Builders of packaging, handling and machine-tool axes need an industrial servo motor that they can order from a catalogue and bolt to a machine or gearbox with standard faces. Their axes start and stop often, run at speed for a full shift and creep smoothly. Some shafts carry a belt pulley or pinion. Some gearboxes are wet, and machines are hosed down.

The motor is bolted to a metal machine frame in air up to 40 °C, with no fan or liquid. An existing servo drive on 400 V mains must read the shaft angle within one turn and the winding temperature. Both cables leave on the same side, square to the shaft. Service staff must be able to reset the angle feedback without opening the motor proper.

The maker winds and assembles motors in batches. It has no pressure casting plant, and its coils are formed by hand.

| Need | Target or limit |
|---|---|
| Yearly number | 1,000 |
| Torque | 10.5 N m at standstill, 8.8 N m continuous at 3,000 rpm, 31.5 N m peak |
| Output | 2.8 kW |
| Unpowered torque ripple | 0.2 N m at most |
| Load on the shaft end | 650 N radial at its middle, with 180 N axial |
| Bearing life at that load, 3,000 rpm | 20,000 h |
| Machine face | Pilot and bolt circle as IEC 60072 FF165: flange 140 mm square, pilot 130 j6 × 3.5 mm, four 11 mm holes on 165 mm, for M10 |
| Shaft end | 24 k6 × 50 mm, key 8 × 7 × 40, M8 centre thread; hubs stop in the mounting plane |
| Cable plugs | Two M23 × 1, up to 28 mm across |
| Length behind the mounting face | 245 mm at most |
| Height over the shaft axis, plugs off | 90 mm at most |
| Mass | 12.5 kg at most |
| Protection | IP65; gearbox oil kept out |

The designer's answer:

## What the shaft has to carry

The output is 8.8 N m × 314 rad/s = 2.8 kW. There is no reducer, so the motor makes all the torque itself. At peak, the key sees 31.5 N m / 12 mm = 2.6 kN.

The radial load acts 25 mm ahead of the mounting face. With bearing centres 21 and 165 mm behind that face, the front bearing carries 650 × 190/144 = 858 N and the rear one 208 N.

## Choices that the limits settle

| Choice | Taken | Alternative | Why it loses |
|---|---|---|---|
| Magnets | NdFeB, about 1.1 T hot | Ferrite, about 0.4 T | The same torque needs 86 × 1.1/0.4 = 237 mm of iron; the motor would be 372 mm long |
| Body outline | 122 mm square, corners on 153 mm | 122 mm round tube | M5 threads on a 116 mm circle would leave 0.5 mm of wall |
| Flange-to-body screws | 116 mm circle, inside the pilot | 126 mm circle, as at the rear | 9.5 mm head recesses would reach a radius of 67.75 mm and cut through the pilot at 65 mm |
| Locked bearing | Front | Rear | From rear bearing to mounting face, body and shaft differ by 165 × 11.5e-6 × 60 = 0.11 mm over 60 K, which would move the shaft shoulder |
| Angle feedback | Resolver | Optical encoder | The encoder's electronics would sit on a body that may reach 100 °C |

## Torque within the length

The stator has 18 slots, a 58 mm bore and 86 mm of iron. Nine coils of 56 turns span three slots each, a full pole pitch, and three in series make a phase. That gives 336 conductors a phase. With an estimated 0.91 T peak at the bore, the constant is 1.5 × 336 × 0.91 × 0.086 × 0.029 × √2 × 0.96 = 1.55 N m/A. The last factor is the loss from skew.

- Standstill: 6.8 A gives 10.5 N m.
- Rated speed: 5.9 A gives 9.1 N m; an estimated 0.25 N m of drag leaves 8.9 N m.
- Peak: 22 A would give 34 N m; saturation should bring it to about 32 N m.

With hot magnets the winding induces 1.55 × 314/3 × √3 = 281 V between lines; cold, about 320 V. The 400 V supply must also cover the inductive drop under load, still to be worked out.

Six poles and 18 slots repeat their cogging every 20°. The magnets therefore lie in four rings, each turned 5° from the last. Ribs on the rotor sheets set these angles. Glass tape 0.3 mm thick holds the 4 mm magnets and leaves a 0.7 mm air gap.

## Heat without a fan

Copper loss at standstill is 3 × 6.8² × 1.27 Ω = 176 W. At rated speed it is 133 W, plus an estimated 80 W in iron and friction. At an estimated 0.43 K/W to air, with the flange on a metal frame, the winding rises 213 × 0.43 = 92 K. Class F insulation allows 105 K. Held still at the worst angle, one phase takes twice its mean loss; its rise has yet to be calculated.

The stator is shrunk straight into the aluminium body with 0.2 mm of interference. Aluminium outgrows steel by about 11.5e-6 per K, so the grip lasts to 20 + 0.2/(112 × 11.5e-6) = 175 °C.

## Bearings and shaft

The front bearing is a 6206, clamped between the flange and a plate. The rear 6204 slides under a wave washer, which preloads it with 90 N. A pull on the shaft adds to that, so the front bearing sees 270 N axially. Its equivalent load is 0.56 × 858 + 2.0 × 270 = 1,020 N. With a 19.5 kN rating, life is (19.5/1.02)³ million turns, or about 39,000 h at 3,000 rpm.

The shaft is weakest at the keyway, where 20 mm of round section remains. Bending gives 17 MPa and peak torque 20 MPa in shear, together about 39 MPa before notch effects. A keyway notch factor of 3 makes that 117 MPa, against about 250 MPa of fatigue strength in C45.

## A crowded flange that must stay oil-tight

M10 heads 16 mm wide on the 165 mm circle reach in to a radius of 74.5 mm. The body's corners stand at 76.5 mm, so its front is turned down to a 137 mm neck.

The flange's own M5 heads are sunk inside the pilot, each on a bonded seal. They leave 2.25 mm of the pilot ring whole. The shaft seal runs on a hardened, ground land at π × 0.03 × 50 = 4.7 m/s. The three spigots have 2 mm O-rings in 1.5 mm of radial room, a 25% squeeze. The lid gasket is squeezed from 2 to 1.6 mm.

## Wiring that comes apart

Two M23 receptacles stand 30 mm apart on the feedback housing, which leaves 2 mm between 28 mm plugs. Three 1.5 mm² phase leads and the temperature sensor's pair end in a socket snapped into the rear shield. Its contacts take 23 A, against a 22 A peak, or 22 × √2 = 31 A in one phase held still. Their maker's limit for that time and heat must be checked before release. The housing is wired on the bench, and its leads end in mating plugs. Six fine leads serve the resolver. Earth is a 2.5 mm² lead on its own screw in the shield.

## Materials and processes at 1,000 a year

This number suits extrusion and lamination dies. With no pressure casting, the end pieces are cut from bar.

| Pieces | Material | Process | What it asks of the shape |
|---|---|---|---|
| Flange, rear shield | Aluminium 6061-T6 | Sawn from square bar, turned, milled, painted | Seats and spigots round about the shaft |
| Body, feedback housing | Aluminium 6063-T6 | Extruded, sawn, turned, drilled, painted | One section over the length |
| Lid | Aluminium 6061-T6 | Laser cut from plate, counterbored, painted | Flat |
| Bearing clamp plate | Steel S355 | Laser cut, zinc plated | Flat |
| Stator and rotor sheets | M400-50A, 0.5 mm | Stamped, baked into cores | Two rotor sheets, turned over for the front half, give four magnet angles |
| Slot liners, end turn wraps | PET | Die cut, formed hot | Even thickness |
| Slot wedges | PET | Cut from U profile | One section |
| Shaft | Steel C45 | Turned, milled, induction hardened, ground | Steps fall away from one collar |
| Balancing plates | Aluminium 6061-T6 | Turned | Plain rings |
| Lid gasket | FKM | Die cut | Flat ring |

Bearings, seals, magnets, winding wire, resolver, receptacles, plugs and screws are bought.

## Building it and getting back in

1. Wind and varnish the stator, heat the body to 160 °C and drop the stator onto its shoulder.
2. Snap the stator's socket into the rear shield and screw the shield on.
3. Build the rotor with its rear bearing, and press it into the flange with the front bearing. Slide both in from the front; the taped rotor is 56.6 mm across.
4. Screw down the flange, then fit the shaft seal and resolver.
5. Screw on the wired housing, connect earth and both plugs, set the resolver and close the lid.

For service, four lid screws open the way to the resolver's three clamps and the plugs. The motor proper stays shut.

## Check against the brief

| Target | Verdict |
|---|---|
| 1,000 a year | Met by the processes chosen |
| 10.5, 8.8 and 31.5 N m; 2.8 kW | To be tested; estimates are 10.5, 8.9 and 32 N m |
| Torque ripple 0.2 N m | To be tested |
| Shaft load and 20,000 h | Met by rating life only, about 39,000 h at the front bearing; grease life at up to 100 °C to be worked out and tested; if short, the bearings need high-temperature grease |
| Machine face, shaft end | Met: flange 140 mm, pilot 130 j6 × 3.5 mm, 11 mm holes on 165 mm; shaft 24 k6 × 50 mm, key 8 × 7 × 40, M8, shoulder in the mounting plane |
| M23 plugs | Met, 30 mm apart |
| Length 245 mm | Met: 221 mm |
| Height 90 mm | Met: 79 mm |
| Mass 12.5 kg | 10 to 11 kg by estimate; to be weighed |
| No fan, 40 °C air | To be tested; 92 K rise estimated |
| IP65 and oil | To be tested |
| Feedback reset with the motor proper shut | Met, with only the lid off |
| Both cables on one side, square to the shaft | Met |
| Drive reads angle and winding temperature | Two-pole resolver and sensor are wired to the plugs; to be tested with the drive |

Three weak spots stay open. Rated torque has a margin of only about 1%; if tests fall short, the stack must grow into the 24 mm of spare length. The temperature rise relies on the metal frame as a heat sink, whose least size the catalogue must state. There is no room for a holding brake beside this stack, although two auxiliary contacts are kept free for one. A vertical handling axis would therefore drop its load when power goes, so the catalogue and the manual must allow the motor on such axes only with a spring-applied holding brake on the machine. The machine's builder sizes that brake for the hanging load and fits it to the axis; it isn't part of this motor. Buyers must still be asked whether that suits them.

design.py (build123d, millimetres) builds the pieces and their assembly, and ends with product, the parts list, where each made piece names the folder of its shop programs. Its other words: bodies: what moves as one, the first standing still; joins: how the copies of a body hold; joints: a tree, each at 0 in the pose drawn; flexible: thin and springy; cables: drawn only; order: each copy with the way it comes from, and how far; show: about six seconds of the product at work; stands: false if it is held, hung or bolted down; mounted: what a wall, door or bench holds; part_of: the larger machine; in_place: wound, tied or threaded where it sits; yearly: how many are made in a year; spec: the ratings, loads, sizes and flows of such a product; drives: what moves each axis; tools: tool points with their payload. Part 1 of 2:

FILE: design.py
"""Six-pole permanent-magnet servo motor, 140 mm flange, 10.5 N m, with resolver.

Round pieces are built about z, which runs from the shaft end to the lid; their y points up.
Names that end in _AT are distances behind the flange's mounting face, except CATCH_AT, a height over the shield's deck.
"""
import math

from build123d import *


# ---------------------------------------------------------------- common
EDGE = 0.3  # break on outside edges
LEAD = 0.5  # lead-in of bores and spigots
CORNERS = (45, 135, 225, 315)
PITCH = {2.5: 0.45, 3: 0.5, 4: 0.7, 5: 0.8, 8: 1.25}
CLEAR = {4: 4.5, 5: 5.5}
REAM_STOCK = (0.2, 0.6)  # a reamed hole is drilled so much smaller, and so much deeper
SPIGOT_PLAY = 0.08
SPIGOT_L = 6.5
CORD = 2  # housing O-rings
CORD_DEPTH, CORD_WIDE, CORD_LAND = 1.5, 2.7, 1.3  # their groove, and the land at its root

# ---------------------------------------------------------------- flange, IEC 60072 FF165
FLANGE_W, FLANGE_D, FLANGE_T = 140, 185, 11
BOLT_CIRCLE, BOLT_HOLE, BOLT_CHAMFER = 165, 11, 0.8
PILOT_D, PILOT_H = 130, 3.5  # j6
RECESS_D, RECESS_AT = 122, 3
SEAL_OD, SEAL_W, SEAL_GRIP = 47, 7, 0.2  # DIN 3760 30 x 47 x 7, and its rubber case's oversize
SEAL_DEEP, SEAL_STOP_D, SEAL_STOP_L = 7.3, 43, 1.2
FRONT_BEARING = (30, 62, 16)  # 6206
FRONT_BEARING_AT, FRONT_ABUTMENT_D = 13, 55
SEAT_PLAY = 0.02  # H7 bearing seats
HUB_D, NIP = 82, 0.2  # the hub ends NIP short of the ring that the plate clamps; the ring may be 0.12 narrow
POCKETS, POCKET_R, POCKET_W, POCKET_ARC, POCKET_AT = 6, 45.5, 8, 40, 8  # with ribs between them
CLAMP_T, CLAMP_CIRCLE = 3, 71
CLAMP_TAP = (4, 9, 11.5)  # thread, its depth, drilled depth
TIE_CIRCLE = 126
TIE_TAP = (5, 15, 18)
FRONT_CIRCLE = 116  # the flange's screws lie inside the pilot, which stays whole all round
FRONT_CBORE = (9.5, 7.5)  # diameter, floor behind the mounting face
HEAD_SEAL = (5.7, 9, 1)  # bonded seal M5 under each head, against a gearbox's oil: bore, outside, thickness
DOWEL, DOWEL_L, DOWEL_ANGLE, DOWEL_SLIP = 4, 10, 55, 0.1
DOWEL_DEEP, DOWEL_ROOM = 6.5, 4  # in the body, in the shields

# ---------------------------------------------------------------- body
BODY_W, BODY_D, BODY_L = 122, 153, 158
NECK_D, NECK_L, RAMP, NECK_R = 137, 48, 30, 10
FRONT_BORE, REAR_BORE = 106, 115

# ---------------------------------------------------------------- rear shield
SHIELD_T = 7
SHIELD_CBORE = (9.5, 3.7)
REAR_BEARING = (20, 47, 14)  # 6204
REAR_BEARING_AT = 158
WAVE_OD, WAVE_ID, WAVE_T = 46.6, 39.2, 0.6
WAVE_HIGH, WAVE_PRESS = 2.2, 0.3  # fitted height; it is drawn WAVE_PRESS into its seat
BOSS_D, BOSS_L = 56, 11.5
WIRE_ROOM = (56.6, 86)  # the ring in which the coil links and leads lie
BOX_SPIGOT_D, BOX_SPIGOT_L = 84, 6
TAIL_BORE = 33
RESOLVER_BOSS_D = 52
CLEAT_CIRCLE, CLEAT_ANGLES, CLEAT_TAP = 43.4, (30, 150, 270), (3, 7, 9)
CLEAT_D, CLEAT_HOLE, CLEAT_T = 9, 3.2, 2  # synchro clamps
HEEL_H, HEEL_W = 0.4, 2.2  # the heel stands on the boss, so that the toe always bears on the resolver
SOCKET_R, SOCKET_ANGLE = 32.5, 210  # where the stator's socket stands
PANEL_T, WINDOW_PLAY = 2, 0.2  # the web that it snaps into
SOCKET_POCKET = (8, 32, 3.5)  # behind that web: width, length, corner
EARTH_R, EARTH_ANGLE, EARTH_TAP = 32.5, 300, (4, 7.5, 9.7)

# ---------------------------------------------------------------- feedback housing and lid
BOX_W, BOX_D, BOX_L = 92, 116, 41
BOX_BORE, BOX_ROOF = 80, 9
LID_T, LID_CIRCLE, LID_CBORE = 4, 98, (8, 2.8)
LID_TAP = (4, 10.5, 13)
BOX_SCREW_ANGLES, BOX_CBORE, BOX_TAP = (34, 146, 214, 326), (7.5, 8.5), (4, 8.7, 10.8)  # beside the lid screws
BOX_DOWEL, BOX_DOWEL_L, BOX_DOWEL_DEEP, BOX_DOWEL_ANGLE = 3, 8, 5, 304
GASKET_SEAT_D, GASKET_SEAT_L = 88, 1.6
GASKET_OD, GASKET_ID, GASKET_T = 87.4, 80.6, 2  # self-adhesive on the housing's side
PORT_X, PORT_AT = 15, 202
PORT_D = 16
BASE_TAP = (2.5, 6, 7.4)

# ---------------------------------------------------------------- receptacles, M23 x 1 with square base
BASE_W, BASE_T, BASE_R, BASE_PITCH, BASE_HOLE = 25, 3, 2.6, 19.8, 2.7
THREAD_D, THREAD_PITCH, THREAD_DEEP = 23, 1, 0.45
MOUTH_D, SLEEVE_BORE = 21.8, 19.6
POWER_H, POWER_BODY_H, POWER_BODY_D, POWER_THREAD = 33, 18.5, 24, (20.5, 8)  # thread: start, turns
SIGNAL_H, SIGNAL_BODY_H, SIGNAL_NECK_D, SIGNAL_THREAD = 23, 11, 21.6, (14, 7)
POWER_FLOOR, POWER_TIP, SIGNAL_FLOOR, SIGNAL_TIP = 21, 31, 12, 17
THICK_PIN, THIN_PIN = 2, 1
INSERT_FOOT, CHAMBER_ROOM = 1, 0.5  # the insert's underside, and a crimp chamber's radius over its pin's
POWER_BARREL, SIGNAL_BARREL = (8, 14), (4, 8)  # the crimps lie deep in their chambers: over 7 of air and creepage from a phase to the case
THICK_R, THICK_ANGLES = 5.6, (208, 270, 332)
THIN_R, THIN_ANGLES = 6.1, (150, 110, 70, 30)
SIGNAL_RINGS = ((6.2, 9), (2.4, 3))  # radius, pins
SLEEVE_ROOT = ((SLEEVE_BORE, 0), (SLEEVE_BORE, -3), (21, -3), (21, -2), (20.4, -2), (20.4, 0))  # rolled into the base
INSERT_BEAD = ((PORT_D, 4), (PORT_D + 1, 4), (PORT_D + 1, 5), (PORT_D, 5))  # clicks into the base
BASE_RING, BASE_CORD, BASE_GROOVE = 18, 1.5, (2.1, 1.15)

# ---------------------------------------------------------------- stator
SHEET, SHEETS, STACK_AT = 0.5, 172, 55
STATOR_D, STATOR_BORE = 112, 58
SHRINK = 0.2  # the aluminium body, which runs at up to 100 C, keeps a grip on the steel to 175 C; cold it bears 150 MPa
NOTCH_W, NOTCH_R, NOTCH_ANGLE = 3, 54.5, 30  # behind a tooth; the sheets are stacked by it, and the core is clocked by it
SLOTS, TOOTH_W, SLOT_MOUTH, SLOT_TOP, SLOT_FLOOR, SLOT_R = 18, 5.8, 2.5, 30.2, 48, 4
LINER_T, LINER_CUFF, LINER_PLAY = 0.25, 3, 0.03
WEDGE_T, WEDGE_R, WEDGE_LAP = 0.5, 2.4, 4  # a U whose round back bears on the tooth tips, and whose legs lap inside the liner's
WRAP_D, WRAP_L, WRAP_T, WRAP_ARC = 104.6, 20, 0.5, 359.5  # round the end turns
BUNDLE_D, BUNDLE_BEND = 10.3, 6  # 56 turns of 1.12 mm wire, which fill 42% of a slot with copper
PHASE_TAPE_T, COIL_NECK = 0.25, 3.5  # half-lapped tape round each end turn; it starts where the coil's straight side ends
END_TURN = ((0, 46.5, 8.5), (9, 46.5, 11), (26, 46.5, 13), (35, 36.5, 13), (60, 35.5, 8.5))  # its corners: angle, radius, height
SENSOR_D, SENSOR_L, SPLICE_D, SPLICE_L = 3, 10, 4.5, 10

# ---------------------------------------------------------------- rotor
POLES, TILE_RINGS, TILE_ARC, TILE_T, TILE_SKEW, GLUE = 6, 4, 52, 4, 5, 0.05
CORE_D, CORE_BORE, CORE_GRIP = 48, 30, 0.04
RIB_W, RIB_H = 3.1, 0.8  # stamped ribs, between which the magnets lie
TILE_PLAY = 0.25  # at each end of a magnet, where the ribs of the next pack of sheets or a balancing plate stand
TAPE_T = 0.3
PLATE_D, PLATE_T, PLATE_GRIP = 55, 5, 0.09  # heat takes 0.035 of the grip
END_D, END_L = 24, 50  # IEC 60072 shaft end, k6, from a square shoulder in the plane of the mounting face
END_RELIEF_D, END_RELIEF_L, SEAL_LEAD = 23.4, 2, 1.5  # the undercut at that shoulder, and the length of the seal's lead-in behind it
END_TAP, END_CENTRE, TAIL_CENTRE = (8, 19, 25), 11, 4  # DIN 332 centre thread, and the mouths of the 60 degree centres
KEY_B, KEY_H, KEY_L, KEY_DEEP = 8, 7, 40, 4  # DIN 6885 A
KEY_GRIP, KEY_PLAY = 0.03, 0.1  # the keyway is tight on its key (P9); the sheets' tongues slide in theirs
KEYWAY_B = KEY_B - KEY_GRIP
CORE_KEYWAY_B, CORE_KEYWAY_R = 6, 13.2  # for the rotor sheets' tongues: width, radius of its floor
JOURNAL_GRIP = 0.01  # k5
COLLAR_D, REAR_SHOULDER_D, TAIL_SHOULDER_D = 36, 26, 16
FRONT_CLIP = (28.6, 1.5, 5, 3.5, 4.2)  # DIN 471: groove, thickness, lug, back, gap
REAR_CLIP = (19, 1.2, 4, 2.6, 3.6)
CLIP_PLAY = 0.1
TAIL_D, TAIL_PLAY = 12, 0.02
NUT_D, NUT_PITCH, NUT_AF, NUT_H, NUT_THREAD_L, RELIEF_D, RELIEF_L = 10, 1, 16, 5, 9, 8.4, 2

# ---------------------------------------------------------------- resolver, size 15
RESOLVER_AT, RESOLVER_L = 182, 22
RESOLVER_D, RESOLVER_STEP_D, RESOLVER_STEP_L = 37, 34, 10
RESOLVER_BORE, RESOLVER_ROTOR_D = 22, 21.2
LUG_B, LUG_T, LUG_L, LUG_TUBE, LUG_BORE, LUG_BARREL = 8, 1.6, 18, 4.2, 2.6, 7
EARTH_LOCK, NUT_LOCK = (4.4, 7.6, 0.9), (10.4, 18.1, 2.2)  # DIN 127 B: bore, outside, thickness

# ---------------------------------------------------------------- keyed plugs inside the feedback housing
SOCKET_W, SOCKET_L, SOCKET_CORNER, SOCKET_BACK, SOCKET_H = 7, 26, 1.5, 7, 15  # the stator's; back and height are from the shield's deck
EAR_L, EAR_T, BARB, LATCH_T = 30, 1.5, 0.6, 1
CAVITY_W, CAVITY_L, CAVITY_DEEP, PLUG_PLAY, PLUG_H = 5, 22, 8, 0.1, 6
POLE_PITCH, WIRE_HOLE, WIRE_SUNK = 4.2, 2.6, 3
CATCH_AT, CATCH_H, PLUG_KEY = 11, 2, 1  # the notches that the plug's latches drop into; the rib that lets it in one way only
FINE_W, FINE_L, FINE_H, FINE_WALL, FINE_PITCH = 4, 12.4, 7, 0.8, 2  # the resolver's plug, and its socket's wall
FINE_R, FINE_ANGLE, FINE_DEEP = 19.5, 335, 4.5

# ---------------------------------------------------------------- worked out
AXIS_Z = FLANGE_W / 2
SHIELD_AT = FLANGE_T + BODY_L
BOX_AT = SHIELD_AT + SHIELD_T
LID_AT = BOX_AT + BOX_L
DECK = SHIELD_T + BOX_SPIGOT_L  # the shield's face inside the feedback housing
RAMP_TOP = (BODY_D + 2, NECK_L + (BODY_D + 2 - NECK_D) / 2 / math.tan(math.radians(RAMP)))  # just clear of the corners
STACK_L = SHEET * SHEETS
STACK_END_AT = STACK_AT + STACK_L
SLOT_PITCH = 360 / SLOTS
TILE_L = STACK_L / TILE_RINGS
SKEWS = [(ring - (TILE_RINGS - 1) / 2) * TILE_SKEW for ring in range(TILE_RINGS)]
SEAL_STOP_AT = RECESS_AT + SEAL_DEEP
CLAMP_AT = FRONT_BEARING_AT + FRONT_BEARING[2]
HUB_AT = CLAMP_AT - NIP
WAVE_AT = REAR_BEARING_AT + REAR_BEARING[2]
CLEAT_AT = RESOLVER_AT + RESOLVER_STEP_L
NUT_AT = RESOLVER_AT + RESOLVER_L
PLUG_TOP_AT = SHIELD_AT + DECK + SOCKET_H + PLUG_H
TAIL_END_AT = NUT_AT + NUT_THREAD_L
UP = (Align.CENTER, Align.CENTER, Align.MIN)
DOWN = (Align.CENTER, Align.CENTER, Align.MAX)


def polar(radius, angle):
    return radius * math.cos(math.radians(angle)), radius * math.sin(math.radians(angle))


def on_circle(diameter, angles):
    return [polar(diameter / 2, a) for a in angles]


BASE_SCREWS = [(x * BASE_PITCH / 2, y * BASE_PITCH / 2) for x in (-1, 1) for y in (-1, 1)]
THICK_PINS = [(0, 0), *on_circle(2 * THICK_R, THICK_ANGLES)]  # earth, U, V, W
THIN_PINS = on_circle(2 * THIN_R, THIN_ANGLES)  # sensor, sensor, and two kept for a brake
SIGNAL_PINS = [polar(r, 270 + 360 * k / n) for r, n in SIGNAL_RINGS for k in range(n)]
SOCKET_XY = polar(SOCKET_R, SOCKET_ANGLE)
PLUG_POLES = [(0, k * POLE_PITCH) for k in (-1, -2, 0, 1, 2)]  # U, V, W and the sensor's pair
FINE_POLES = [(0, (k - 2.5) * FINE_PITCH) for k in range(6)]


def outline(width, diameter):
    """A square whose corners lie on a circle."""
    with BuildSketch() as shape:
        Rectangle(width, width)
        Circle(diameter / 2, mode=Mode.INTERSECT)
    return shape.sketch


def half_section(points):
    """Half section of a turned piece, from (diameter, z)."""
    with BuildSketch(Plane.XZ) as shape:
        with BuildLine():
            Polyline(*[(d / 2, z) for d, z in points], close=True)
        make_face()
    return shape.sketch


def tapped(size):
    """What a drill and a tap take out, from z = 0 down."""
    d, thread, drilled = size
    with BuildPart() as hole:
        Cylinder(d / 2, thread, align=DOWN)
        Cylinder((d - PITCH[d]) / 2, drilled, align=DOWN)
    return hole.part


def reamed(d, depth):
    """What a drill and a reamer take out, from z = 0 down."""
    with BuildPart() as hole:
        Cylinder(d / 2, depth, align=DOWN)
        Cylinder((d - REAM_STOCK[0]) / 2, depth + REAM_STOCK[1], align=DOWN)
    return hole.part


def facing_front(z):
    """A work plane at z that looks toward the shaft end, with x as it is and y turned over."""
    return Plane(origin=(0, 0, z), x_dir=(1, 0, 0), z_dir=(0, 0, -1))


def turned_over(points):
    return [(x, -y) for x, y in points]


def spigot(bore, root, length):
    """Section of a spigot with O-ring groove and lead-in, from its root to its tip."""
    way, d, floor = math.copysign(1, length), bore - SPIGOT_PLAY, bore - 2 * CORD_DEPTH
    near, far = root + way * CORD_LAND, root + way * (CORD_LAND + CORD_WIDE)
    return [(d, root), (d, near), (floor, near), (floor, far), (d, far), (d, root + length - way * LEAD), (d - 2 * LEAD, root + length)]


# ================================================================ housing
FRONT_SEAT_D = FRONT_BEARING[1] + SEAT_PLAY
FLANGE_FRONT = [  # from the seal bore out to the mounting face
    (SEAL_OD, SEAL_STOP_AT), (SEAL_OD, RECESS_AT + 1), (SEAL_OD + 0.6, RECESS_AT),
    (RECESS_D - 2, RECESS_AT), (RECESS_D, RECESS_AT - 1), (RECESS_D, -PILOT_H),
    (PILOT_D - 2 * LEAD, -PILOT_H), (PILOT_D, LEAD - PILOT_H), (PILOT_D, 0)]
FLANGE_HUB = [(HUB_D - 2 * LEAD, HUB_AT), (HUB_D, HUB_AT - LEAD), (HUB_D, FLANGE_T + SPIGOT_L)]
FLANGE_BORE = [  # from the hub's end in to the seal's stop
    (FRONT_SEAT_D + 2 * LEAD, HUB_AT), (FRONT_SEAT_D, HUB_AT - LEAD), (FRONT_SEAT_D, FRONT_BEARING_AT),
    (FRONT_ABUTMENT_D, FRONT_BEARING_AT), (FRONT_ABUTMENT_D, SEAL_STOP_AT + SEAL_STOP_L),
    (SEAL_STOP_D, SEAL_STOP_AT + SEAL_STOP_L), (SEAL_STOP_D, SEAL_STOP_AT)]


def make_flange():
    with BuildLine() as pocket:
        CenterArc((0, 0), POCKET_R, -POCKET_ARC / 2, POCKET_ARC)
    with BuildPart() as flange:
        extrude(outline(FLANGE_W, FLANGE_D), FLANGE_T)
        chamfer(flange.edges().filter_by(Plane.XY), EDGE)
        Cylinder(RECESS_D / 2 + 2, FLANGE_T, align=UP, mode=Mode.SUBTRACT)
        middle = [*FLANGE_FRONT, (PILOT_D, FLANGE_T), *spigot(FRONT_BORE, FLANGE_T, SPIGOT_L), *FLANGE_HUB[::-1], *FLANGE_BORE]
        revolve(half_section(middle), Axis.Z)  # pilot, spigot, hub and seats
        with BuildSketch(Plane.XY.offset(POCKET_AT)):
            with PolarLocations(0, POCKETS):
                SlotArc(pocket.edge(), POCKET_W)
        extrude(amount=HUB_AT, mode=Mode.SUBTRACT)
        for face in (Plane.XY.offset(FLANGE_T), facing_front(0)):
            with Locations(face), Locations(*on_circle(BOLT_CIRCLE, CORNERS)):
                CounterSinkHole(BOLT_HOLE / 2, BOLT_HOLE / 2 + BOLT_CHAMFER, counter_sink_angle=90)
        with Locations(facing_front(-PILOT_H)), Locations(*on_circle(FRONT_CIRCLE, CORNERS)):
            CounterBoreHole(CLEAR[5] / 2, FRONT_CBORE[0] / 2, FRONT_CBORE[1] + PILOT_H)
        with Locations(Plane.XY.offset(HUB_AT)), Locations(*on_circle(CLAMP_CIRCLE, CORNERS)):
            add(tapped(CLAMP_TAP), mode=Mode.SUBTRACT)
        with Locations((*polar(TIE_CIRCLE / 2, DOWEL_ANGLE), FLANGE_T)):
            add(reamed(DOWEL + DOWEL_SLIP, DOWEL_ROOM), mode=Mode.SUBTRACT)
    return flange.part


BODY_BORE = [  # from the rear face to the front face
    (REAR_BORE + 1.2, BODY_L), (REAR_BORE, BODY_L - 1), (REAR_BORE, STACK_END_AT - FLANGE_T + 3),
    (STATOR_D, STACK_END_AT - FLANGE_T + 1), (STATOR_D, STACK_AT - FLANGE_T), (FRONT_BORE, STACK_AT - FLANGE_T),
    (FRONT_BORE, 1), (FRONT_BORE + 1.2, 0)]


def make_body():
    with BuildPart() as body:
        extrude(outline(BODY_W, BODY_D), BODY_L)
        chamfer(body.edges().group_by(Axis.Z)[-1], EDGE)
        with BuildSketch(Plane.XZ) as neck:  # room for the M10 mounting screws
            Polygon((NECK_D / 2, 0), (RAMP_TOP[0] / 2, 0), (RAMP_TOP[0] / 2, RAMP_TOP[1]), (NECK_D / 2, NECK_L), align=None)
            fillet(neck.vertices().sort_by_distance((NECK_D / 2, NECK_L))[0], NECK_R)
        revolve(axis=Axis.Z, mode=Mode.SUBTRACT)
        revolve(half_section([*BODY_BORE, (0, 0), (0, BODY_L)]), Axis.Z, mode=Mode.SUBTRACT)
        for face, circle, dowel_angle in ((Plane.XY.offset(BODY_L), TIE_CIRCLE, DOWEL_ANGLE), (facing_front(0), FRONT_CIRCLE, -DOWEL_ANGLE)):
            with Locations(face), Locations(*on_circle(circle, CORNERS)):
                add(tapped(TIE_TAP), mode=Mode.SUBTRACT)
            with Locations(face), Locations(polar(TIE_CIRCLE / 2, dowel_angle)):
                add(reamed(DOWEL, DOWEL_DEEP), mode=Mode.SUBTRACT)
    return body.part


REAR_SEAT_D = REAR_BEARING[1] + SEAT_PLAY
RESOLVER_SEAT_D = RESOLVER_D + 2 * SEAT_PLAY
SOCKET_WINDOW = (SOCKET_W + 2 * WINDOW_PLAY, SOCKET_L + 2 * WINDOW_PLAY, SOCKET_CORNER + WINDOW_PLAY)
RESOLVER_BOSS_TOP = CLEAT_AT - HEEL_H - SHIELD_AT
RESOLVER_BOSS = [(RESOLVER_BOSS_D - 2 * LEAD, RESOLVER_BOSS_TOP), (RESOLVER_BOSS_D, RESOLVER_BOSS_TOP - LEAD), (RESOLVER_BOSS_D, DECK)]
BEARING_BOSS = [(BOSS_D - 2 * LEAD, -BOSS_L), (BOSS_D, LEAD - BOSS_L), (BOSS_D, -SPIGOT_L)]
SHIELD_REAR_BORE = [  # from the resolver boss in to the tail's bore
    (RESOLVER_SEAT_D + 2 * EDGE, RESOLVER_BOSS_TOP), (RESOLVER_SEAT_D, RESOLVER_BOSS_TOP - EDGE),
    (RESOLVER_SEAT_D, RESOLVER_AT - SHIELD_AT), (TAIL_BORE, RESOLVER_AT - SHIELD_AT)]
SHIELD_FRONT_BORE = [  # from the bearing boss in to the tail's bore
    (REAR_SEAT_D + 2 * LEAD, -BOSS_L), (REAR_SEAT_D, LEAD - BOSS_L),
    (REAR_SEAT_D, WAVE_AT + WAVE_HIGH - SHIELD_AT), (TAIL_BORE, WAVE_AT + WAVE_HIGH - SHIELD_AT)]


def make_rear_shield():
    with BuildPart() as shield:
        extrude(outline(BODY_W, BODY_D), SHIELD_T)
        chamfer(shield.edges().filter_by(Plane.XY), EDGE)
        Cylinder(BOSS_D / 2, SHIELD_T, align=UP, mode=Mode.SUBTRACT)
        middle = [*spigot(BOX_SPIGOT_D, SHIELD_T, BOX_SPIGOT_L), *RESOLVER_BOSS[::-1], *SHIELD_REAR_BORE, *SHIELD_FRONT_BORE[::-1],
                  *BEARING_BOSS, *spigot(REAR_BORE, 0, -SPIGOT_L)[::-1], (REAR_BORE - SPIGOT_PLAY, SHIELD_T)]
        revolve(half_section(middle), Axis.Z)  # spigots, bosses and seats
        with BuildSketch():
            Circle(WIRE_ROOM[1] / 2)
            Circle(WIRE_ROOM[0] / 2, mode=Mode.SUBTRACT)
        extrude(amount=-BOSS_L, mode=Mode.SUBTRACT)
        with Locations(Plane.XY.offset(SHIELD_T)):
            with Locations(*on_circle(TIE_CIRCLE, CORNERS)):
                CounterBoreHole(CLEAR[5] / 2, SHIELD_CBORE[0] / 2, SHIELD_CBORE[1])
            with Locations(*on_circle(LID_CIRCLE, BOX_SCREW_ANGLES)):
                add(tapped(BOX_TAP), mode=Mode.SUBTRACT)
            with Locations(polar(LID_CIRCLE / 2, BOX_DOWEL_ANGLE)):
                add(reamed(BOX_DOWEL, BOX_DOWEL_DEEP), mode=Mode.SUBTRACT)
        for size, start, depth in ((SOCKET_POCKET, 0, DECK - PANEL_T), (SOCKET_WINDOW, DECK - PANEL_T, PANEL_T)):
            with BuildSketch(Plane.XY.offset(start)):
                with PolarLocations(SOCKET_R, 1, start_angle=SOCKET_ANGLE):
                    RectangleRounded(*size)
            extrude(amount=depth, mode=Mode.SUBTRACT)
        with Locations((*polar(EARTH_R, EARTH_ANGLE), DECK)):
            add(tapped(EARTH_TAP), mode=Mode.SUBTRACT)
        with Locations(Plane.XY.offset(RESOLVER_BOSS_TOP)), Locations(*on_circle(CLEAT_CIRCLE, CLEAT_ANGLES)):
            add(tapped(CLEAT_TAP), mode=Mode.SUBTRACT)
        with Locations(facing_front(0)), Locations(polar(TIE_CIRCLE / 2, -DOWEL_ANGLE)):
            add(reamed(DOWEL + DOWEL_SLIP, DOWEL_ROOM), mode=Mode.SUBTRACT)
    return shield.part


BOX_SEAT = [(BOX_SPIGOT_D + 1.2, 0), (BOX_SPIGOT_D, 1), (BOX_SPIGOT_D, BOX_SPIGOT_L + 2)]
BOX_TOP = Plane(origin=(0, BOX_W / 2, PORT_AT - BOX_AT), x_dir=(1, 0, 0), z_dir=(0, 1, 0))


def make_feedback_housing():
    with BuildPart() as box:
        extrude(outline(BOX_W, BOX_D), BOX_L)
        chamfer(box.edges().group_by(Axis.Z)[-1], EDGE)
        with BuildSketch():  # the hollow, with a thick roof for the receptacles' screws
            Circle(BOX_BORE / 2)
            with Locations((0, BOX_W / 2)):
                Rectangle(BOX_W, 2 * BOX_ROOF, mode=Mode.SUBTRACT)
        extrude(amount=BOX_L, mode=Mode.SUBTRACT)
        revolve(half_section([*BOX_SEAT, (0, BOX_SEAT[-1][1]), (0, 0)]), Axis.Z, mode=Mode.SUBTRACT)
        with Locations(Plane.XY.offset(BOX_L)):
            Cylinder(GASKET_SEAT_D / 2, GASKET_SEAT_L, align=DOWN, mode=Mode.SUBTRACT)
            with Locations(*on_circle(LID_CIRCLE, CORNERS)):
                add(tapped(LID_TAP), mode=Mode.SUBTRACT)
            with Locations(*on_circle(LID_CIRCLE, BOX_SCREW_ANGLES)):
                CounterBoreHole(CLEAR[4] / 2, BOX_CBORE[0] / 2, BOX_CBORE[1])
        with Locations(facing_front(0)), Locations(polar(LID_CIRCLE / 2, -BOX_DOWEL_ANGLE)):
            add(reamed(BOX_DOWEL + DOWEL_SLIP, DOWEL_ROOM), mode=Mode.SUBTRACT)
        with Locations(BOX_TOP), Locations((-PORT_X, 0), (PORT_X, 0)):
            Cylinder(PORT_D / 2, 2 * BOX_ROOF, align=DOWN, mode=Mode.SUBTRACT)
            with Locations(*BASE_SCREWS):
                add(tapped(BASE_TAP), mode=Mode.SUBTRACT)
    return box.part


def make_lid():
    with BuildPart() as lid:
        extrude(outline(BOX_W, BOX_D), LID_T)
        chamfer(lid.edges().group_by(Axis.Z)[-1], LEAD)
        with Locations(Plane.XY.offset(LID_T)), Locations(*on_circle(LID_CIRCLE, CORNERS)):
            CounterBoreHole(CLEAR[4] / 2, LID_CBORE[0] / 2, LID_CBORE[1])
    return lid.part


def make_lid_gasket():
    with BuildPart() as gasket:  # at its free thickness
        with BuildSketch():
            Circle(GASKET_OD / 2)
            Circle(GASKET_ID / 2, mode=Mode.SUBTRACT)
        extrude(amount=GASKET_T)
    return gasket.part


def make_clamp_plate():
    with BuildPart() as plate:
        with BuildSketch():
            Circle(HUB_D / 2)
            Circle(FRONT_ABUTMENT_D / 2, mode=Mode.SUBTRACT)
            with Locations(*on_circle(CLAMP_CIRCLE, CORNERS)):
                Circle(CLEAR[4] / 2, mode=Mode.SUBTRACT)
        extrude(amount=CLAMP_T)
    return plate.part


# ================================================================ stator
def slot_half(x, inset=0.0):
    """Half the width of a slot at x from the axis, between teeth with parallel sides."""
    half = math.radians(SLOT_PITCH / 2)
    return x * math.tan(half) - (TOOTH_W / 2 + inset) / math.cos(half)


def slot_shape(top, inset):
    """The slot that lies along +x, from top to its floor, made smaller by inset."""
    floor = SLOT_FLOOR - inset
    with BuildSketch() as shape:
        Polygon((top, -slot_half(top, inset)), (floor, -slot_half(floor, inset)), (floor, slot_half(floor, inset)), (top, slot_half(top, inset)), align=None)
        fillet(shape.vertices().group_by(Axis.X)[-1], SLOT_R - inset)
    return shape.sketch


def make_stator_lamination():
    with BuildPart() as sheet:
        with BuildSketch():
            Circle((STATOR_D + SHRINK) / 2)
            Circle(STATOR_BORE / 2, mode=Mode.SUBTRACT)
            with PolarLocations(0, SLOTS):
                add(slot_shape(SLOT_TOP, 0), mode=Mode.SUBTRACT)
            with PolarLocations(STATOR_BORE / 2, SLOTS):
                Rectangle(2 * SLOT_MOUTH, SLOT_MOUTH, mode=Mode.SUBTRACT)
            with PolarLocations(NOTCH_R, 1, start_angle=NOTCH_ANGLE):
                Rectangle(NOTCH_W, NOTCH_W, align=(Align.MIN, Align.CENTER), mode=Mode.SUBTRACT)
        extrude(amount=SHEET)
    return sheet.part


LINER_TOP = SLOT_TOP + 0.1  # its legs run up under the tooth tips
LINED = 2 * LINER_PLAY + LINER_T  # from the iron to what lies inside the liner
WEDGE_CENTRE = (WEDGE_R + LINED + TOOTH_W / 2) / math.sin(math.radians(SLOT_PITCH / 2))
WEDGE_TIP = WEDGE_CENTRE + WEDGE_LAP


def wedge_shape(inset, tip):
    """The room from the wedge's round back to tip, made smaller by inset."""
    radius, half = WEDGE_R - inset, slot_half(tip, LINED + inset)
    x, y = polar(radius, 90 + SLOT_PITCH / 2)
    with BuildSketch() as shape:
        with BuildLine():
            back = ThreePointArc((WEDGE_CENTRE + x, y), (WEDGE_CENTRE - radius, 0), (WEDGE_CENTRE + x, -y))
            Polyline(back @ 1, (tip, -half), (tip, half), back @ 0)
        make_face()
    return shape.sketch


def make_slot_liner():
    with BuildPart() as liner:
        extrude(slot_shape(LINER_TOP, LINER_PLAY), STACK_L + 2 * LINER_CUFF)
        extrude(slot_shape(SLOT_TOP, LINER_PLAY + LINER_T), STACK_L + 2 * LINER_CUFF, mode=Mode.SUBTRACT)
    return liner.part


def make_slot_wedge():
    with BuildPart() as wedge:
        extrude(wedge_shape(0, WEDGE_TIP), STACK_L + 2 * LINER_CUFF)
        extrude(wedge_shape(WEDGE_T, WEDGE_TIP + 1), STACK_L + 2 * LINER_CUFF, mode=Mode.SUBTRACT)
    return wedge.part


def make_end_turn_wrap():
    """Insulates the end turns from the body."""
    with BuildPart() as wrap:
        revolve(half_section([(WRAP_D, 0), (WRAP_D + 2 * WRAP_T, 0), (WRAP_D + 2 * WRAP_T, WRAP_L), (WRAP_D, WRAP_L)]), Axis.Z, WRAP_ARC)
    return wrap.part


def bent(corners, radius):
    """A line through corners in space, each rounded to the radius."""
    last = corners[0]
    with BuildLine() as path:
        for before, corner, after in zip(corners, corners[1:], corners[2:]):
            into, out = (corner - before).normalized(), (after - corner).normalized()
            back = radius * math.tan(math.radians(into.get_angle(out)) / 2)
            Line(last, corner - into * back)
            last = corner + out * back
            TangentArc(corner - into * back, last, tangent=into)
        Line(last, corners[-1])
    return path.line


def end_turn(start, outside, inside=0):
    """A round or hollow section, swept along a rear end turn from the height start over the stack."""
    corners = [(*END_TURN[0][:2], start), *END_TURN, (*END_TURN[-1][:2], start)]
    with BuildPart() as turn:
        with BuildLine() as path:
            add(bent([Vector(*polar(r, a), h) for a, r, h in corners], BUNDLE_BEND))
        with BuildSketch(Plane.XY.offset(start)), Locations((END_TURN[0][1], 0)):
            Circle(outside / 2)
            if inside:
                Circle(inside / 2, mode=Mode.SUBTRACT)
        sweep(path=path.wire())
    return turn.part


COIL_ENDS = (Pos(0, 0, STACK_L), Rot(0, 0, 3 * SLOT_PITCH) * Rot(180, 0, 0))  # the front end turn is the rear one turned over
TAPED_D = BUNDLE_D + 2 * (LINER_PLAY + PHASE_TAPE_T)


def make_coil():
    """One coil: two sides that lie three slots apart, and an end turn at each end that weaves past its neighbours."""
    with BuildSketch() as side:
        add(slot_shape(WEDGE_TIP + LINER_PLAY, LINED))
        add(wedge_shape(WEDGE_T + LINER_PLAY, WEDGE_TIP + 1))
    bundle = end_turn(COIL_NECK - EDGE, BUNDLE_D)
    with BuildPart() as coil:
        with BuildSketch(Plane.XY.offset(-COIL_NECK)):
            with PolarLocations(0, 2, angular_range=3 * SLOT_PITCH, endpoint=True):
                add(side.sketch)
        extrude(amount=STACK_L + 2 * COIL_NECK)
        with Locations(*COIL_ENDS):
            add(bundle)
    return coil.part


def make_phase_tape():
    """Insulates one end turn from those of the other phases that cross it."""
    return end_turn(COIL_NECK + LINER_PLAY, TAPED_D, TAPED_D - 2 * PHASE_TAPE_T)


def make_capsule(d, length):
    with BuildPart() as capsule:
        Cylinder(d / 2, length)
        fillet(capsule.edges().filter_by(GeomType.CIRCLE), d / 4)
    return capsule.part


def make_temperature_sensor():
    return make_capsule(SENSOR_D, SENSOR_L)


def make_star_splice():
    return make_capsule(SPLICE_D, SPLICE_L)


# ================================================================ rotor
FRONT_JOURNAL_D, REAR_JOURNAL_D = FRONT_BEARING[0] + JOURNAL_GRIP, REAR_BEARING[0] + JOURNAL_GRIP
CORE_SEAT_D = CORE_BORE + CORE_GRIP
PLATE_BORE = CORE_SEAT_D - PLATE_GRIP
COLLAR_AT = STACK_AT - PLATE_T
CORE_KEYWAY = (STACK_AT - 1, STACK_END_AT + PLATE_T + 3)  # the middles of its ends; the rear one is open
SHAFT_FRONT = [  # from the drive end to the collar
    (END_D - 2, -END_L), (END_D, 1 - END_L), (END_D, 0), (FRONT_BEARING[0] - 2 * LEAD, 0), (FRONT_JOURNAL_D, SEAL_LEAD), (FRONT_JOURNAL_D, CLAMP_AT),
    (COLLAR_D - 2 * EDGE, CLAMP_AT), (COLLAR_D, CLAMP_AT + EDGE)]
SHAFT_REAR = [  # from the tail to the collar
    (NUT_D - 1.4, TAIL_END_AT), (NUT_D, TAIL_END_AT - 0.7), (NUT_D, NUT_AT - RELIEF_L),
    (TAIL_D - 2 * EDGE, NUT_AT - RELIEF_L), (TAIL_D - TAIL_PLAY, NUT_AT - RELIEF_L - EDGE), (TAIL_D - TAIL_PLAY, RESOLVER_AT),
    (TAIL_SHOULDER_D - 2 * EDGE, RESOLVER_AT), (TAIL_SHOULDER_D, RESOLVER_AT - EDGE), (TAIL_SHOULDER_D, WAVE_AT + 4.5),
    (REAR_BEARING[0] - 2 * LEAD, WAVE_AT + 4.5), (REAR_JOURNAL_D, WAVE_AT + 3.5), (REAR_JOURNAL_D, REAR_BEARING_AT),
    (REAR_SHOULDER_D - 2 * EDGE, REAR_BEARING_AT), (REAR_SHOULDER_D, REAR_BEARING_AT - EDGE), (REAR_SHOULDER_D, STACK_END_AT + PLATE_T + 2),
    (CORE_BORE - 2 * LEAD, STACK_END_AT + PLATE_T + 2), (CORE_SEAT_D, STACK_END_AT + PLATE_T + LEAD), (CORE_SEAT_D, COLLAR_AT),
    (COLLAR_D - 2 * EDGE, COLLAR_AT), (COLLAR_D, COLLAR_AT - EDGE)]
SHAFT_GROOVES = [  # floor, start, width
    (FRONT_CLIP[0], FRONT_BEARING_AT - FRONT_CLIP[1] - CLIP_PLAY, FRONT_CLIP[1] + CLIP_PLAY), (REAR_CLIP[0], WAVE_AT, REAR_CLIP[1] + CLIP_PLAY),
    (RELIEF_D, NUT_AT - RELIEF_L, RELIEF_L), (END_RELIEF_D, -END_RELIEF_L, END_RELIEF_L)]


def make_shaft():
    with BuildPart() as shaft:
        cone = math.sqrt(3) / 2
        revolve(half_section([(0, cone * END_CENTRE - END_L), (END_CENTRE, -END_L), *SHAFT_FRONT, *SHAFT_REAR[::-1], (TAIL_CENTRE, TAIL_END_AT), (0, TAIL_END_AT - cone * TAIL_CENTRE)]), Axis.Z)
        for floor, start, width in SHAFT_GROOVES:
            revolve(half_section([(floor, start), (COLLAR_D, start), (COLLAR_D, start + width), (floor, start + width)]), Axis.Z, mode=Mode.SUBTRACT)
        with BuildSketch(Plane(origin=(0, END_D / 2, -END_L / 2), x_dir=(0, 0, 1), z_dir=(0, 1, 0))):
            SlotOverall(KEY_L, KEYWAY_B)
        extrude(amount=-KEY_DEEP, mode=Mode.SUBTRACT)
        with BuildSketch(Plane(origin=(0, CORE_KEYWAY_R, sum(CORE_KEYWAY) / 2), x_dir=(0, 0, 1), z_dir=(0, 1, 0))):
            SlotCenterToCenter(CORE_KEYWAY[1] - CORE_KEYWAY[0], CORE_KEYWAY_B)
        extrude(amount=KEY_DEEP, mode=Mode.SUBTRACT)
        with Locations(facing_front(-END_L)):
            add(tapped(END_TAP), mode=Mode.SUBTRACT)
    return shaft.part


def rotor_sheet(skew):
    """Its ribs set a ring of magnets skew degrees from the tongue; turned over, the same sheet skews them the other way."""
    with BuildPart() as sheet:
        with BuildSketch():
            Circle(CORE_D / 2)
            with PolarLocations(CORE_D / 2, POLES, start_angle=180 / POLES + skew):
                Rectangle(2 * RIB_H, RIB_W)
            Circle(CORE_BORE / 2, mode=Mode.SUBTRACT)
            with Locations((0, CORE_KEYWAY_R + 2 * KEY_PLAY)):  # the tongue that runs in the shaft's keyway
                Rectangle(CORE_KEYWAY_B - KEY_PLAY, CORE_KEYWAY_B, align=(Align.CENTER, Align.MIN))
        extrude(amount=SHEET)
    return sheet.part


def make_rotor_lamination():
    return rotor_sheet(SKEWS[2])


def make_outer_rotor_lamination():
    return rotor_sheet(SKEWS[3])


def make_balancing_plate():
    with BuildPart() as plate:
        with BuildSketch():
            Circle(PLATE_D / 2)
            Circle(PLATE_BORE / 2, mode=Mode.SUBTRACT)
        extrude(amount=PLATE_T)
        chamfer(plate.edges().filter_by(GeomType.CIRCLE), LEAD)
    return plate.part


def make_magnet():
    with BuildPart() as magnet:
        inner, outer = CORE_D + 2 * GLUE, CORE_D + 2 * TILE_T
        revolve(half_section([(inner, TILE_PLAY), (outer, TILE_PLAY), (outer, TILE_L - TILE_PLAY), (inner, TILE_L - TILE_PLAY)]), Axis.Z, TILE_ARC)
    return magnet.part


def make_tube(bore, outside, length):
    with BuildPart() as tube:
        with BuildSketch():
            Circle(outside / 2)
            Circle(bore / 2, mode=Mode.SUBTRACT)
        extrude(amount=length)
    return tube.part


def make_bandage():
    return make_tube(CORE_D + 2 * TILE_T, CORE_D + 2 * (TILE_T + TAPE_T), STACK_L)


# ================================================================ bought parts
def race(bearing):
    """Pitch diameter, ball diameter, and the diameters of the inner and outer ring's shoulders."""
    bore, outside, _ = bearing
    room = outside - bore
    return (bore + outside) / 2, 0.29 * room, bore + 0.32 * room, outside - 0.3 * room


def make_inner_ring(bearing):
    bore, _, width = bearing
    pitch, ball, shoulder, _ = race(bearing)
    with BuildPart() as ring:
        revolve(half_section([(bore, 0.6), (bore + 1.2, 0), (shoulder, 0), (shoulder, width), (bore + 1.2, width), (bore, width - 0.6)]), Axis.Z)
        with Locations((0, 0, width / 2)):
            Torus(pitch / 2, ball / 2 + SEAT_PLAY, mode=Mode.SUBTRACT)  # raceway
    return ring.part


def make_outer_ring(bearing):
    _, outside, width = bearing
    pitch, ball, shoulder, rim = race(bearing)
    half = [(outside, 0.6), (outside - 1.2, 0), (rim, 0), (rim, EDGE), (shoulder + 0.4, EDGE)]
    with BuildPart() as ring:
        revolve(half_section([*half, *[(d, width - z) for d, z in half[::-1]]]), Axis.Z)
        with Locations((0, 0, width / 2)):
            Torus(pitch / 2, ball / 2)
    return ring.part


def make_circlip(size):
    groove, thick, lug, back, gap = size
    inner, wide, hole = groove / 2, 4, 2
    across = (gap + wide) / 2
    with BuildPart() as ring:
        with BuildSketch():
            with Locations((0, 0.2 * back)):
                Circle(inner + 0.8 * back)  # off centre: the ring thins toward its lugs
            with Locations((-across, -0.6 * inner), (across, -0.6 * inner)):
                Rectangle(wide, inner + lug, align=(Align.CENTER, Align.MAX))
            Circle(inner + lug, mode=Mode.INTERSECT)
            Circle(inner, mode=Mode.SUBTRACT)
            Rectangle(gap, inner + 2 * lug, align=(Align.CENTER, Align.MAX), mode=Mode.SUBTRACT)
            down = math.sqrt((inner + lug - hole) ** 2 - across**2)
            with Locations((-across, -down), (across, -down)):
                Circle(hole / 2, mode=Mode.SUBTRACT)  # for the pliers
        extrude(amount=thick)
    return ring.part


def make_wave_washer():
    wave, turns = (WAVE_HIGH + WAVE_PRESS - WAVE_T) / 2, range(0, 360, 10)
    rims = [Edge.make_spline([(*polar(d / 2, a), wave + wave * math.cos(math.radians(3 * a))) for a in turns], periodic=True) for d in (WAVE_ID, WAVE_OD)]
    with BuildPart() as washer:
        extrude(Face.make_surface_from_curves(*rims), amount=WAVE_T, dir=(0, 0, 1))
    return washer.part


def make_shaft_seal():
    d, w = FRONT_BEARING[0], SEAL_W
    case = [(0.93, 0), (1, 0.1), (1, 0.9), (0.93, 1), (0.76, 1), (0.72, 0.95), (0.72, 0.28)]
    lip = [(0.3, 0.28), (0.25, 0.42), (0.3, 0.56), (0.3, 0.76), (0.36, 0.8), (0.36, 0.88), (0.3, 0.95), (0.23, 0.95), (0, 0.72), (0.205, 0.28), (0.22, 0)]
    with BuildPart() as seal:
        revolve(half_section([(d + a * (SEAL_OD + SEAL_GRIP - d), b * w) for a, b in case] + [(d + 2 * a * w, b * w) for a, b in lip]), Axis.Z)
        with Locations((0, 0, 0.66 * w)):
            Torus(d / 2 + 0.34 * w, 0.07 * w)  # garter spring
    return seal.part


def make_o_ring(bore, cord):
    with BuildPart() as ring:
        Torus((bore + cord) / 2, cord / 2)
    return ring.part


def make_key(width, height, length):
    with BuildPart() as key:
        with BuildSketch():
            SlotOverall(length, width)
        extrude(amount=height)
        chamfer(key.edges().filter_by(Plane.XY), 0.05 * width)
    return key.part


def make_dowel(d, length):
    with BuildPart() as pin:
        Cylinder(d / 2, length, align=UP)
        chamfer(pin.edges().filter_by(GeomType.CIRCLE), d / 10)
    return pin.part


def make_socket_screw(d, length, head, high, key, button=False):
    with BuildPart() as screw:
        Cylinder(head / 2, high, align=UP)
        fillet(screw.edges().sort_by(Axis.Z)[-1], 0.8 * high if button else d / 10)
        Cylinder(d / 2, length, align=DOWN)
        chamfer(screw.edges().sort_by(Axis.Z)[0], 0.12 * d)
        with BuildSketch(Plane.XY.offset(high)):
            RegularPolygon(key / 2, 6, major_radius=False)
        extrude(amount=-0.65 * high, mode=Mode.SUBTRACT)
    return screw.part


def make_resolver_nut():
    with BuildPart() as nut:
        with BuildSketch():
            RegularPolygon(NUT_AF / 2, 6, major_radius=False)
        extrude(amount=NUT_H)
        revolve(half_section([(NUT_D, 0), (NUT_AF, 0), (NUT_AF + 3, 1), (NUT_AF + 3, NUT_H - 1), (NUT_AF, NUT_H), (NUT_D, NUT_H)]), Axis.Z, mode=Mode.INTERSECT)
    return nut.part


FINE_SOCKET = Location((*polar(FINE_R, FINE_ANGLE), RESOLVER_L - FINE_DEEP), (0, 0, FINE_ANGLE))  # its floor, on the resolver


def make_resolver_stator():
    with BuildPart() as stator:  # the clamps bear on its step
        revolve(half_section([(RESOLVER_BORE, 0), (RESOLVER_D - 2 * EDGE, 0), (RESOLVER_D, EDGE), (RESOLVER_D, RESOLVER_STEP_L), (RESOLVER_STEP_D, RESOLVER_STEP_L),
                              (RESOLVER_STEP_D, RESOLVER_L - LEAD), (RESOLVER_STEP_D - 2 * LEAD, RESOLVER_L), (RESOLVER_BORE, RESOLVER_L)]), Axis.Z)
        with Locations(FINE_SOCKET):
            with Locations((0, 0, -FINE_WALL)):
                Box(FINE_W + 2 * FINE_WALL, FINE_L + 2 * FINE_WALL, FINE_DEEP + FINE_WALL, align=UP)
            Box(FINE_W, FINE_L, FINE_DEEP, align=UP, mode=Mode.SUBTRACT)
            with Locations((-FINE_W / 2, FINE_PITCH, 0)):
                Box(PLUG_KEY, PLUG_KEY, FINE_DEEP, align=UP)
            with Locations((FINE_W / 2, 0, 1)):
                Box(2 * FINE_WALL, FINE_W, CATCH_H, align=UP, mode=Mode.SUBTRACT)
    return stator.part


def barb(root, foot, out, high, wide):
    """A barb on a wall at y = root, which stands out at its square foot and slopes back over high."""
    with BuildPart() as tooth:
        with BuildSketch(Plane.YZ):
            Polygon((root, foot), (root + out, foot), (root, foot + high), align=None)
        extrude(amount=wide / 2, both=True)
    return tooth.part


def make_resolver_plug():
    wide = FINE_W - PLUG_PLAY
    catch = barb(wide / 2, 1 + CATCH_H, 0.4, EDGE - CATCH_H, FINE_W - 1)
    with BuildPart() as plug:
        Box(wide, FINE_L - PLUG_PLAY, FINE_H, align=UP)
        chamfer(plug.edges().group_by(Axis.Z)[0], EDGE)
        with Locations((-FINE_W / 2, FINE_PITCH, 0)):
            Box(PLUG_KEY + 2 * PLUG_PLAY, PLUG_KEY + 2 * PLUG_PLAY, FINE_H, align=UP, mode=Mode.SUBTRACT)
        add(catch, rotation=(0, 0, -90))
    return plug.part


def make_stator_socket():
    """Pushed through the shield's window from inside, until its ears bear on the web and its two barbs spring out over the deck."""
    floor, end = SOCKET_H - CAVITY_DEEP, SOCKET_L / 2
    catch = barb(end, 0, BARB, 4 * BARB, SOCKET_W - 2 * SOCKET_CORNER)
    with BuildPart() as socket:
        with BuildSketch(Plane.XY.offset(-SOCKET_BACK)):
            RectangleRounded(SOCKET_W, SOCKET_L, SOCKET_CORNER)
        extrude(amount=SOCKET_BACK + SOCKET_H)
        chamfer(socket.edges().group_by(Axis.Z)[-1], EDGE)
        with BuildSketch(Plane.XY.offset(-PANEL_T)):
            RectangleRounded(SOCKET_W, EAR_L, SOCKET_CORNER)
        extrude(amount=-EAR_T)
        with Locations((0, 0, floor)):
            Box(CAVITY_W, CAVITY_L, CAVITY_DEEP, align=UP, mode=Mode.SUBTRACT)
        with Locations((CAVITY_W / 2, POLE_PITCH / 2, floor)):
            Box(PLUG_KEY, PLUG_KEY, CAVITY_DEEP, align=UP)
        with PolarLocations(0, 2):
            with Locations((0, end - LATCH_T, -PANEL_T)):  # two slits free each barb's arm
                Box(SOCKET_W, BARB, floor + PANEL_T, align=(Align.CENTER, Align.MAX, Align.MIN), mode=Mode.SUBTRACT)
                Box(SOCKET_W, LATCH_T, LEAD, align=(Align.CENTER, Align.MIN, Align.MIN), mode=Mode.SUBTRACT)
            with Locations((0, end, CATCH_AT)):
                Box(SOCKET_W, 2 * BARB, CATCH_H, align=UP, mode=Mode.SUBTRACT)
            add(catch)
        with Locations((0, 0, -SOCKET_BACK)), Locations(*PLUG_POLES):
            Cylinder(WIRE_HOLE / 2, WIRE_SUNK, align=UP, mode=Mode.SUBTRACT)
    return socket.part


def make_stator_plug():
    """It sits on the socket's rim at z = 0, and is freed by pinching the tails of its two latches."""
    arm, foot, wide = SOCKET_L / 2 + PLUG_PLAY, CATCH_AT - SOCKET_H, SOCKET_W - 2 * SOCKET_CORNER
    hook = barb(arm, foot + CATCH_H, -BARB, -CATCH_H, wide)
    with BuildPart() as plug:
        Box(CAVITY_W - 2 * PLUG_PLAY, CAVITY_L - 2 * PLUG_PLAY, CAVITY_DEEP, align=DOWN)
        chamfer(plug.edges().group_by(Axis.Z)[0], LEAD)
        with Locations((CAVITY_W / 2, POLE_PITCH / 2)):
            Box(PLUG_KEY + 2 * PLUG_PLAY, PLUG_KEY + 2 * PLUG_PLAY, CAVITY_DEEP, align=DOWN, mode=Mode.SUBTRACT)
        Box(SOCKET_W, CAVITY_L + 1, PLUG_H, align=UP)
        with Locations((0, 0, PLUG_H / 3)):
            Box(wide, 2 * arm, LATCH_T, align=UP)
        with PolarLocations(0, 2):
            with Locations((0, arm, foot)):
                Box(wide, LATCH_T, PLUG_H - foot, align=(Align.CENTER, Align.MIN, Align.MIN))
            add(hook)
        with Locations((0, 0, PLUG_H)), Locations(*PLUG_POLES):
            Cylinder(WIRE_HOLE / 2, WIRE_SUNK, align=DOWN, mode=Mode.SUBTRACT)
    return plug.part


def make_resolver_rotor():
    with BuildPart() as rotor:
        add(make_tube(TAIL_D, RESOLVER_ROTOR_D, RESOLVER_L))
        for start in (2, RESOLVER_L - 8):  # winding spaces of the transformer and of the rotor poles
            revolve(half_section([(RESOLVER_ROTOR_D - 2, start), (RESOLVER_BORE, start), (RESOLVER_BORE, start + 4), (RESOLVER_ROTOR_D - 2, start + 4)]), Axis.Z, mode=Mode.SUBTRACT)
    return rotor.part

def make_resolver_clamp():
    with BuildPart() as clamp:
        with Locations((0, 0, -HEEL_H)):
            add(make_tube(CLEAT_HOLE, CLEAT_D, CLEAT_T + HEEL_H))
        with Locations((CLEAT_D / 2 - HEEL_W, 0, 0)):
            Box(CLEAT_D, 2 * CLEAT_D, CLEAT_T, align=(Align.MAX, Align.CENTER, Align.MAX), mode=Mode.SUBTRACT)
    return clamp.part


def make_earth_lug():
    end = LUG_L - LUG_B / 2
    with BuildPart() as lug:
        with BuildSketch():
            Circle(LUG_B / 2)
            Rectangle(end - LUG_BARREL + 1, LUG_TUBE + 1, align=(Align.MIN, Align.CENTER))
            Circle(4.3 / 2, mode=Mode.SUBTRACT)
        extrude(amount=LUG_T)
        with BuildSketch(Plane.YZ.offset(end)):
            with Locations((0, LUG_TUBE / 2 + 0.1)):
                Circle(LUG_TUBE / 2)
                Circle(LUG_BORE / 2, mode=Mode.SUBTRACT)
        extrude(amount=-LUG_BARREL)
    return lug.part


def make_lock_washer(size):
    _, outside, thick = size
    with BuildPart() as washer:
        add(make_tube(*size))
        with Locations(Location((outside / 2, 0, thick / 2), (30, 0, 0))):  # the slanting split
            Box(outside / 2, thick / 3, 4 * thick, mode=Mode.SUBTRACT)
    return washer.part


def sleeve_root(foot):
    return half_section([(d, foot + z) for d, z in SLEEVE_ROOT])


def receptacle_base(body):
    """Square base with four holes and an O-ring groove, under a round body given as (diameter, z)."""
    wide, deep = BASE_GROOVE
    with BuildPart() as base:
        with BuildSketch():
            RectangleRounded(BASE_W, BASE_W, BASE_R)
        extrude(amount=BASE_T)
        chamfer(base.edges().group_by(Axis.Z)[-1], EDGE)
        revolve(half_section([(0, BASE_T), *body, (0, body[-1][1])]), Axis.Z)
        Cylinder(PORT_D / 2, body[-1][1], align=UP, mode=Mode.SUBTRACT)
        revolve(sleeve_root(body[-1][1]), Axis.Z, mode=Mode.SUBTRACT)
        revolve(half_section(INSERT_BEAD), Axis.Z, mode=Mode.SUBTRACT)
        revolve(half_section([(BASE_RING, 0), (BASE_RING + 2 * wide, 0), (BASE_RING + 2 * wide, deep), (BASE_RING, deep)]), Axis.Z, mode=Mode.SUBTRACT)
        with Locations(*BASE_SCREWS):
            Cylinder(BASE_HOLE / 2, BASE_T, align=UP, mode=Mode.SUBTRACT)
    return base.part


def make_power_base():
    top, d = POWER_BODY_H, POWER_BODY_D
    with BuildPart() as base:
        add(receptacle_base([(d, BASE_T), (d, top - 1), (d - 1.4, top - 0.5), (d - 1.4, top), (THREAD_D, top + 0.4), (THREAD_D, top + 1.1), (d - 2, top + 1.5)]))
        with Locations((d / 2, 0, BASE_T)):  # housing of the earth spring
            Box(1.4, 11, top - BASE_T - 1, align=(Align.MAX, Align.CENTER, Align.MIN))
        with Locations(Plane.XY.offset(BASE_T)):
            with Locations(*BASE_SCREWS):  # flutes over the screws
                Cylinder(BASE_R + 0.2, top, align=UP, mode=Mode.SUBTRACT)
            with Locations(*on_circle(d + 1.2, (70, 90, 110, 160, 180, 200, 250, 270, 290))):  # grip grooves
                Cylinder(1, top - BASE_T - 1, align=UP, mode=Mode.SUBTRACT)
    return base.part


def make_signal_base():
    top, d = SIGNAL_BODY_H, SIGNAL_NECK_D
    return receptacle_base([(d, BASE_T), (d, top - 4.5), (THREAD_D, top - 4), (THREAD_D, top - 2.6), (d + 0.4, top - 2.4), (d + 0.4, top - 1.9),
                            (THREAD_D, top - 1.7), (THREAD_D, top - 0.4), (d + 0.6, top)])


def threaded_sleeve(foot, collar, thread, height):
    """The plated M23 x 1 sleeve: a collar at its foot, the thread's crests, and a plain mouth."""
    start, turns = thread
    root = THREAD_D - 2 * THREAD_DEEP
    crests = [p for k in range(turns) for p in ((root, start + k * THREAD_PITCH), (THREAD_D, start + (k + 0.4) * THREAD_PITCH), (THREAD_D, start + (k + 0.6) * THREAD_PITCH))]
    with BuildPart() as sleeve:
        revolve(half_section([(SLEEVE_BORE, foot), *collar, *crests, (MOUTH_D, start + turns * THREAD_PITCH), (MOUTH_D, height - EDGE), (MOUTH_D - 2 * EDGE, height), (SLEEVE_BORE, height)]), Axis.Z)
        revolve(sleeve_root(foot), Axis.Z)
    return sleeve.part


def make_power_sleeve():
    foot = POWER_BODY_H + 1.5
    return threaded_sleeve(foot, [(MOUTH_D, foot)], POWER_THREAD, POWER_H)


def make_signal_sleeve():
    foot = SIGNAL_BODY_H
    with BuildPart() as sleeve:
        add(threaded_sleeve(foot, [(THREAD_D - 0.6, foot), (THREAD_D, foot + 0.3), (THREAD_D, foot + 1.7), (MOUTH_D, foot + 2.3)], SIGNAL_THREAD, SIGNAL_H))
        with Locations((0, SLEEVE_BORE / 2, foot)):  # the key that clocks the plug
            Box(1.6, 1.6, SIGNAL_H - foot - 1, align=UP)
    return sleeve.part


def make_power_insert():
    foot = POWER_BODY_H + 1.5
    with BuildPart() as insert:
        revolve(half_section([(0, INSERT_FOOT), (PORT_D, INSERT_FOOT), *INSERT_BEAD, (PORT_D, foot), (SLEEVE_BORE, foot), (SLEEVE_BORE, POWER_H - 0.5), (SLEEVE_BORE - 1.8, POWER_H - 0.5),
                              (SLEEVE_BORE - 1.8, POWER_FLOOR), (0, POWER_FLOOR)]), Axis.Z)
        with Locations((0, SLEEVE_BORE / 2 - 1, POWER_FLOOR)):  # the key that clocks the plug
            Box(1.4, 1.4, POWER_H - POWER_FLOOR - 1, align=UP)
        for d, places in ((THICK_PIN, THICK_PINS), (THIN_PIN, THIN_PINS)):
            with Locations(*places):
                Cylinder(d / 2, POWER_FLOOR, align=UP, mode=Mode.SUBTRACT)
                Cylinder(d / 2 + CHAMBER_ROOM, POWER_BARREL[1], align=UP, mode=Mode.SUBTRACT)
    return insert.part


def make_signal_insert():
    with BuildPart() as insert:
        revolve(half_section([(0, INSERT_FOOT), (PORT_D, INSERT_FOOT), *INSERT_BEAD, (PORT_D, SIGNAL_BODY_H), (SLEEVE_BORE - 2, SIGNAL_BODY_H), (SLEEVE_BORE - 2, SIGNAL_TIP - 1), (SLEEVE_BORE - 4, SIGNAL_TIP - 1),
                              (SLEEVE_BORE - 4, SIGNAL_FLOOR), (0, SIGNAL_FLOOR)]), Axis.Z)
        with Locations(*SIGNAL_PINS):
            Cylinder(THIN_PIN / 2, SIGNAL_FLOOR, align=UP, mode=Mode.SUBTRACT)
            Cylinder(THIN_PIN / 2 + CHAMBER_ROOM, SIGNAL_BARREL[1], align=UP, mode=Mode.SUBTRACT)
    return insert.part


def make_contact(d, barrel, floor, tip):
    """A crimp contact: a round-nosed pin with a collar that clicks over the insert's floor, and a barrel at the far end of its chamber."""
    start, end = barrel
    with BuildPart() as pin:
        with Locations((0, 0, start)):
            Cylinder(d / 2, tip - start, align=UP)
            Cylinder(d / 2 + 0.4, end - start, align=UP)
        fillet(pin.edges().sort_by(Axis.Z)[-1], 0.45 * d)
        with Locations((0, 0, floor)):
            Cone(d / 2 + 0.4, d / 2, 1, align=UP)
    return pin.part


# ================================================================ places
MOTOR = Location((0, 0, AXIS_Z), (90, 0, 0))  # the shaft end points to +y
POWER, SIGNAL = (Location((x, -PORT_AT, AXIS_Z + BOX_W / 2)) for x in (-PORT_X, PORT_X))
REARWARD, FORWARD, UPWARD = [0, -1, 0], [0, 1, 0], [0, 0, 1]
COIL_ANGLES = [2 * SLOT_PITCH * k for k in range(SLOTS // 2)]  # phases W, U, V in turn
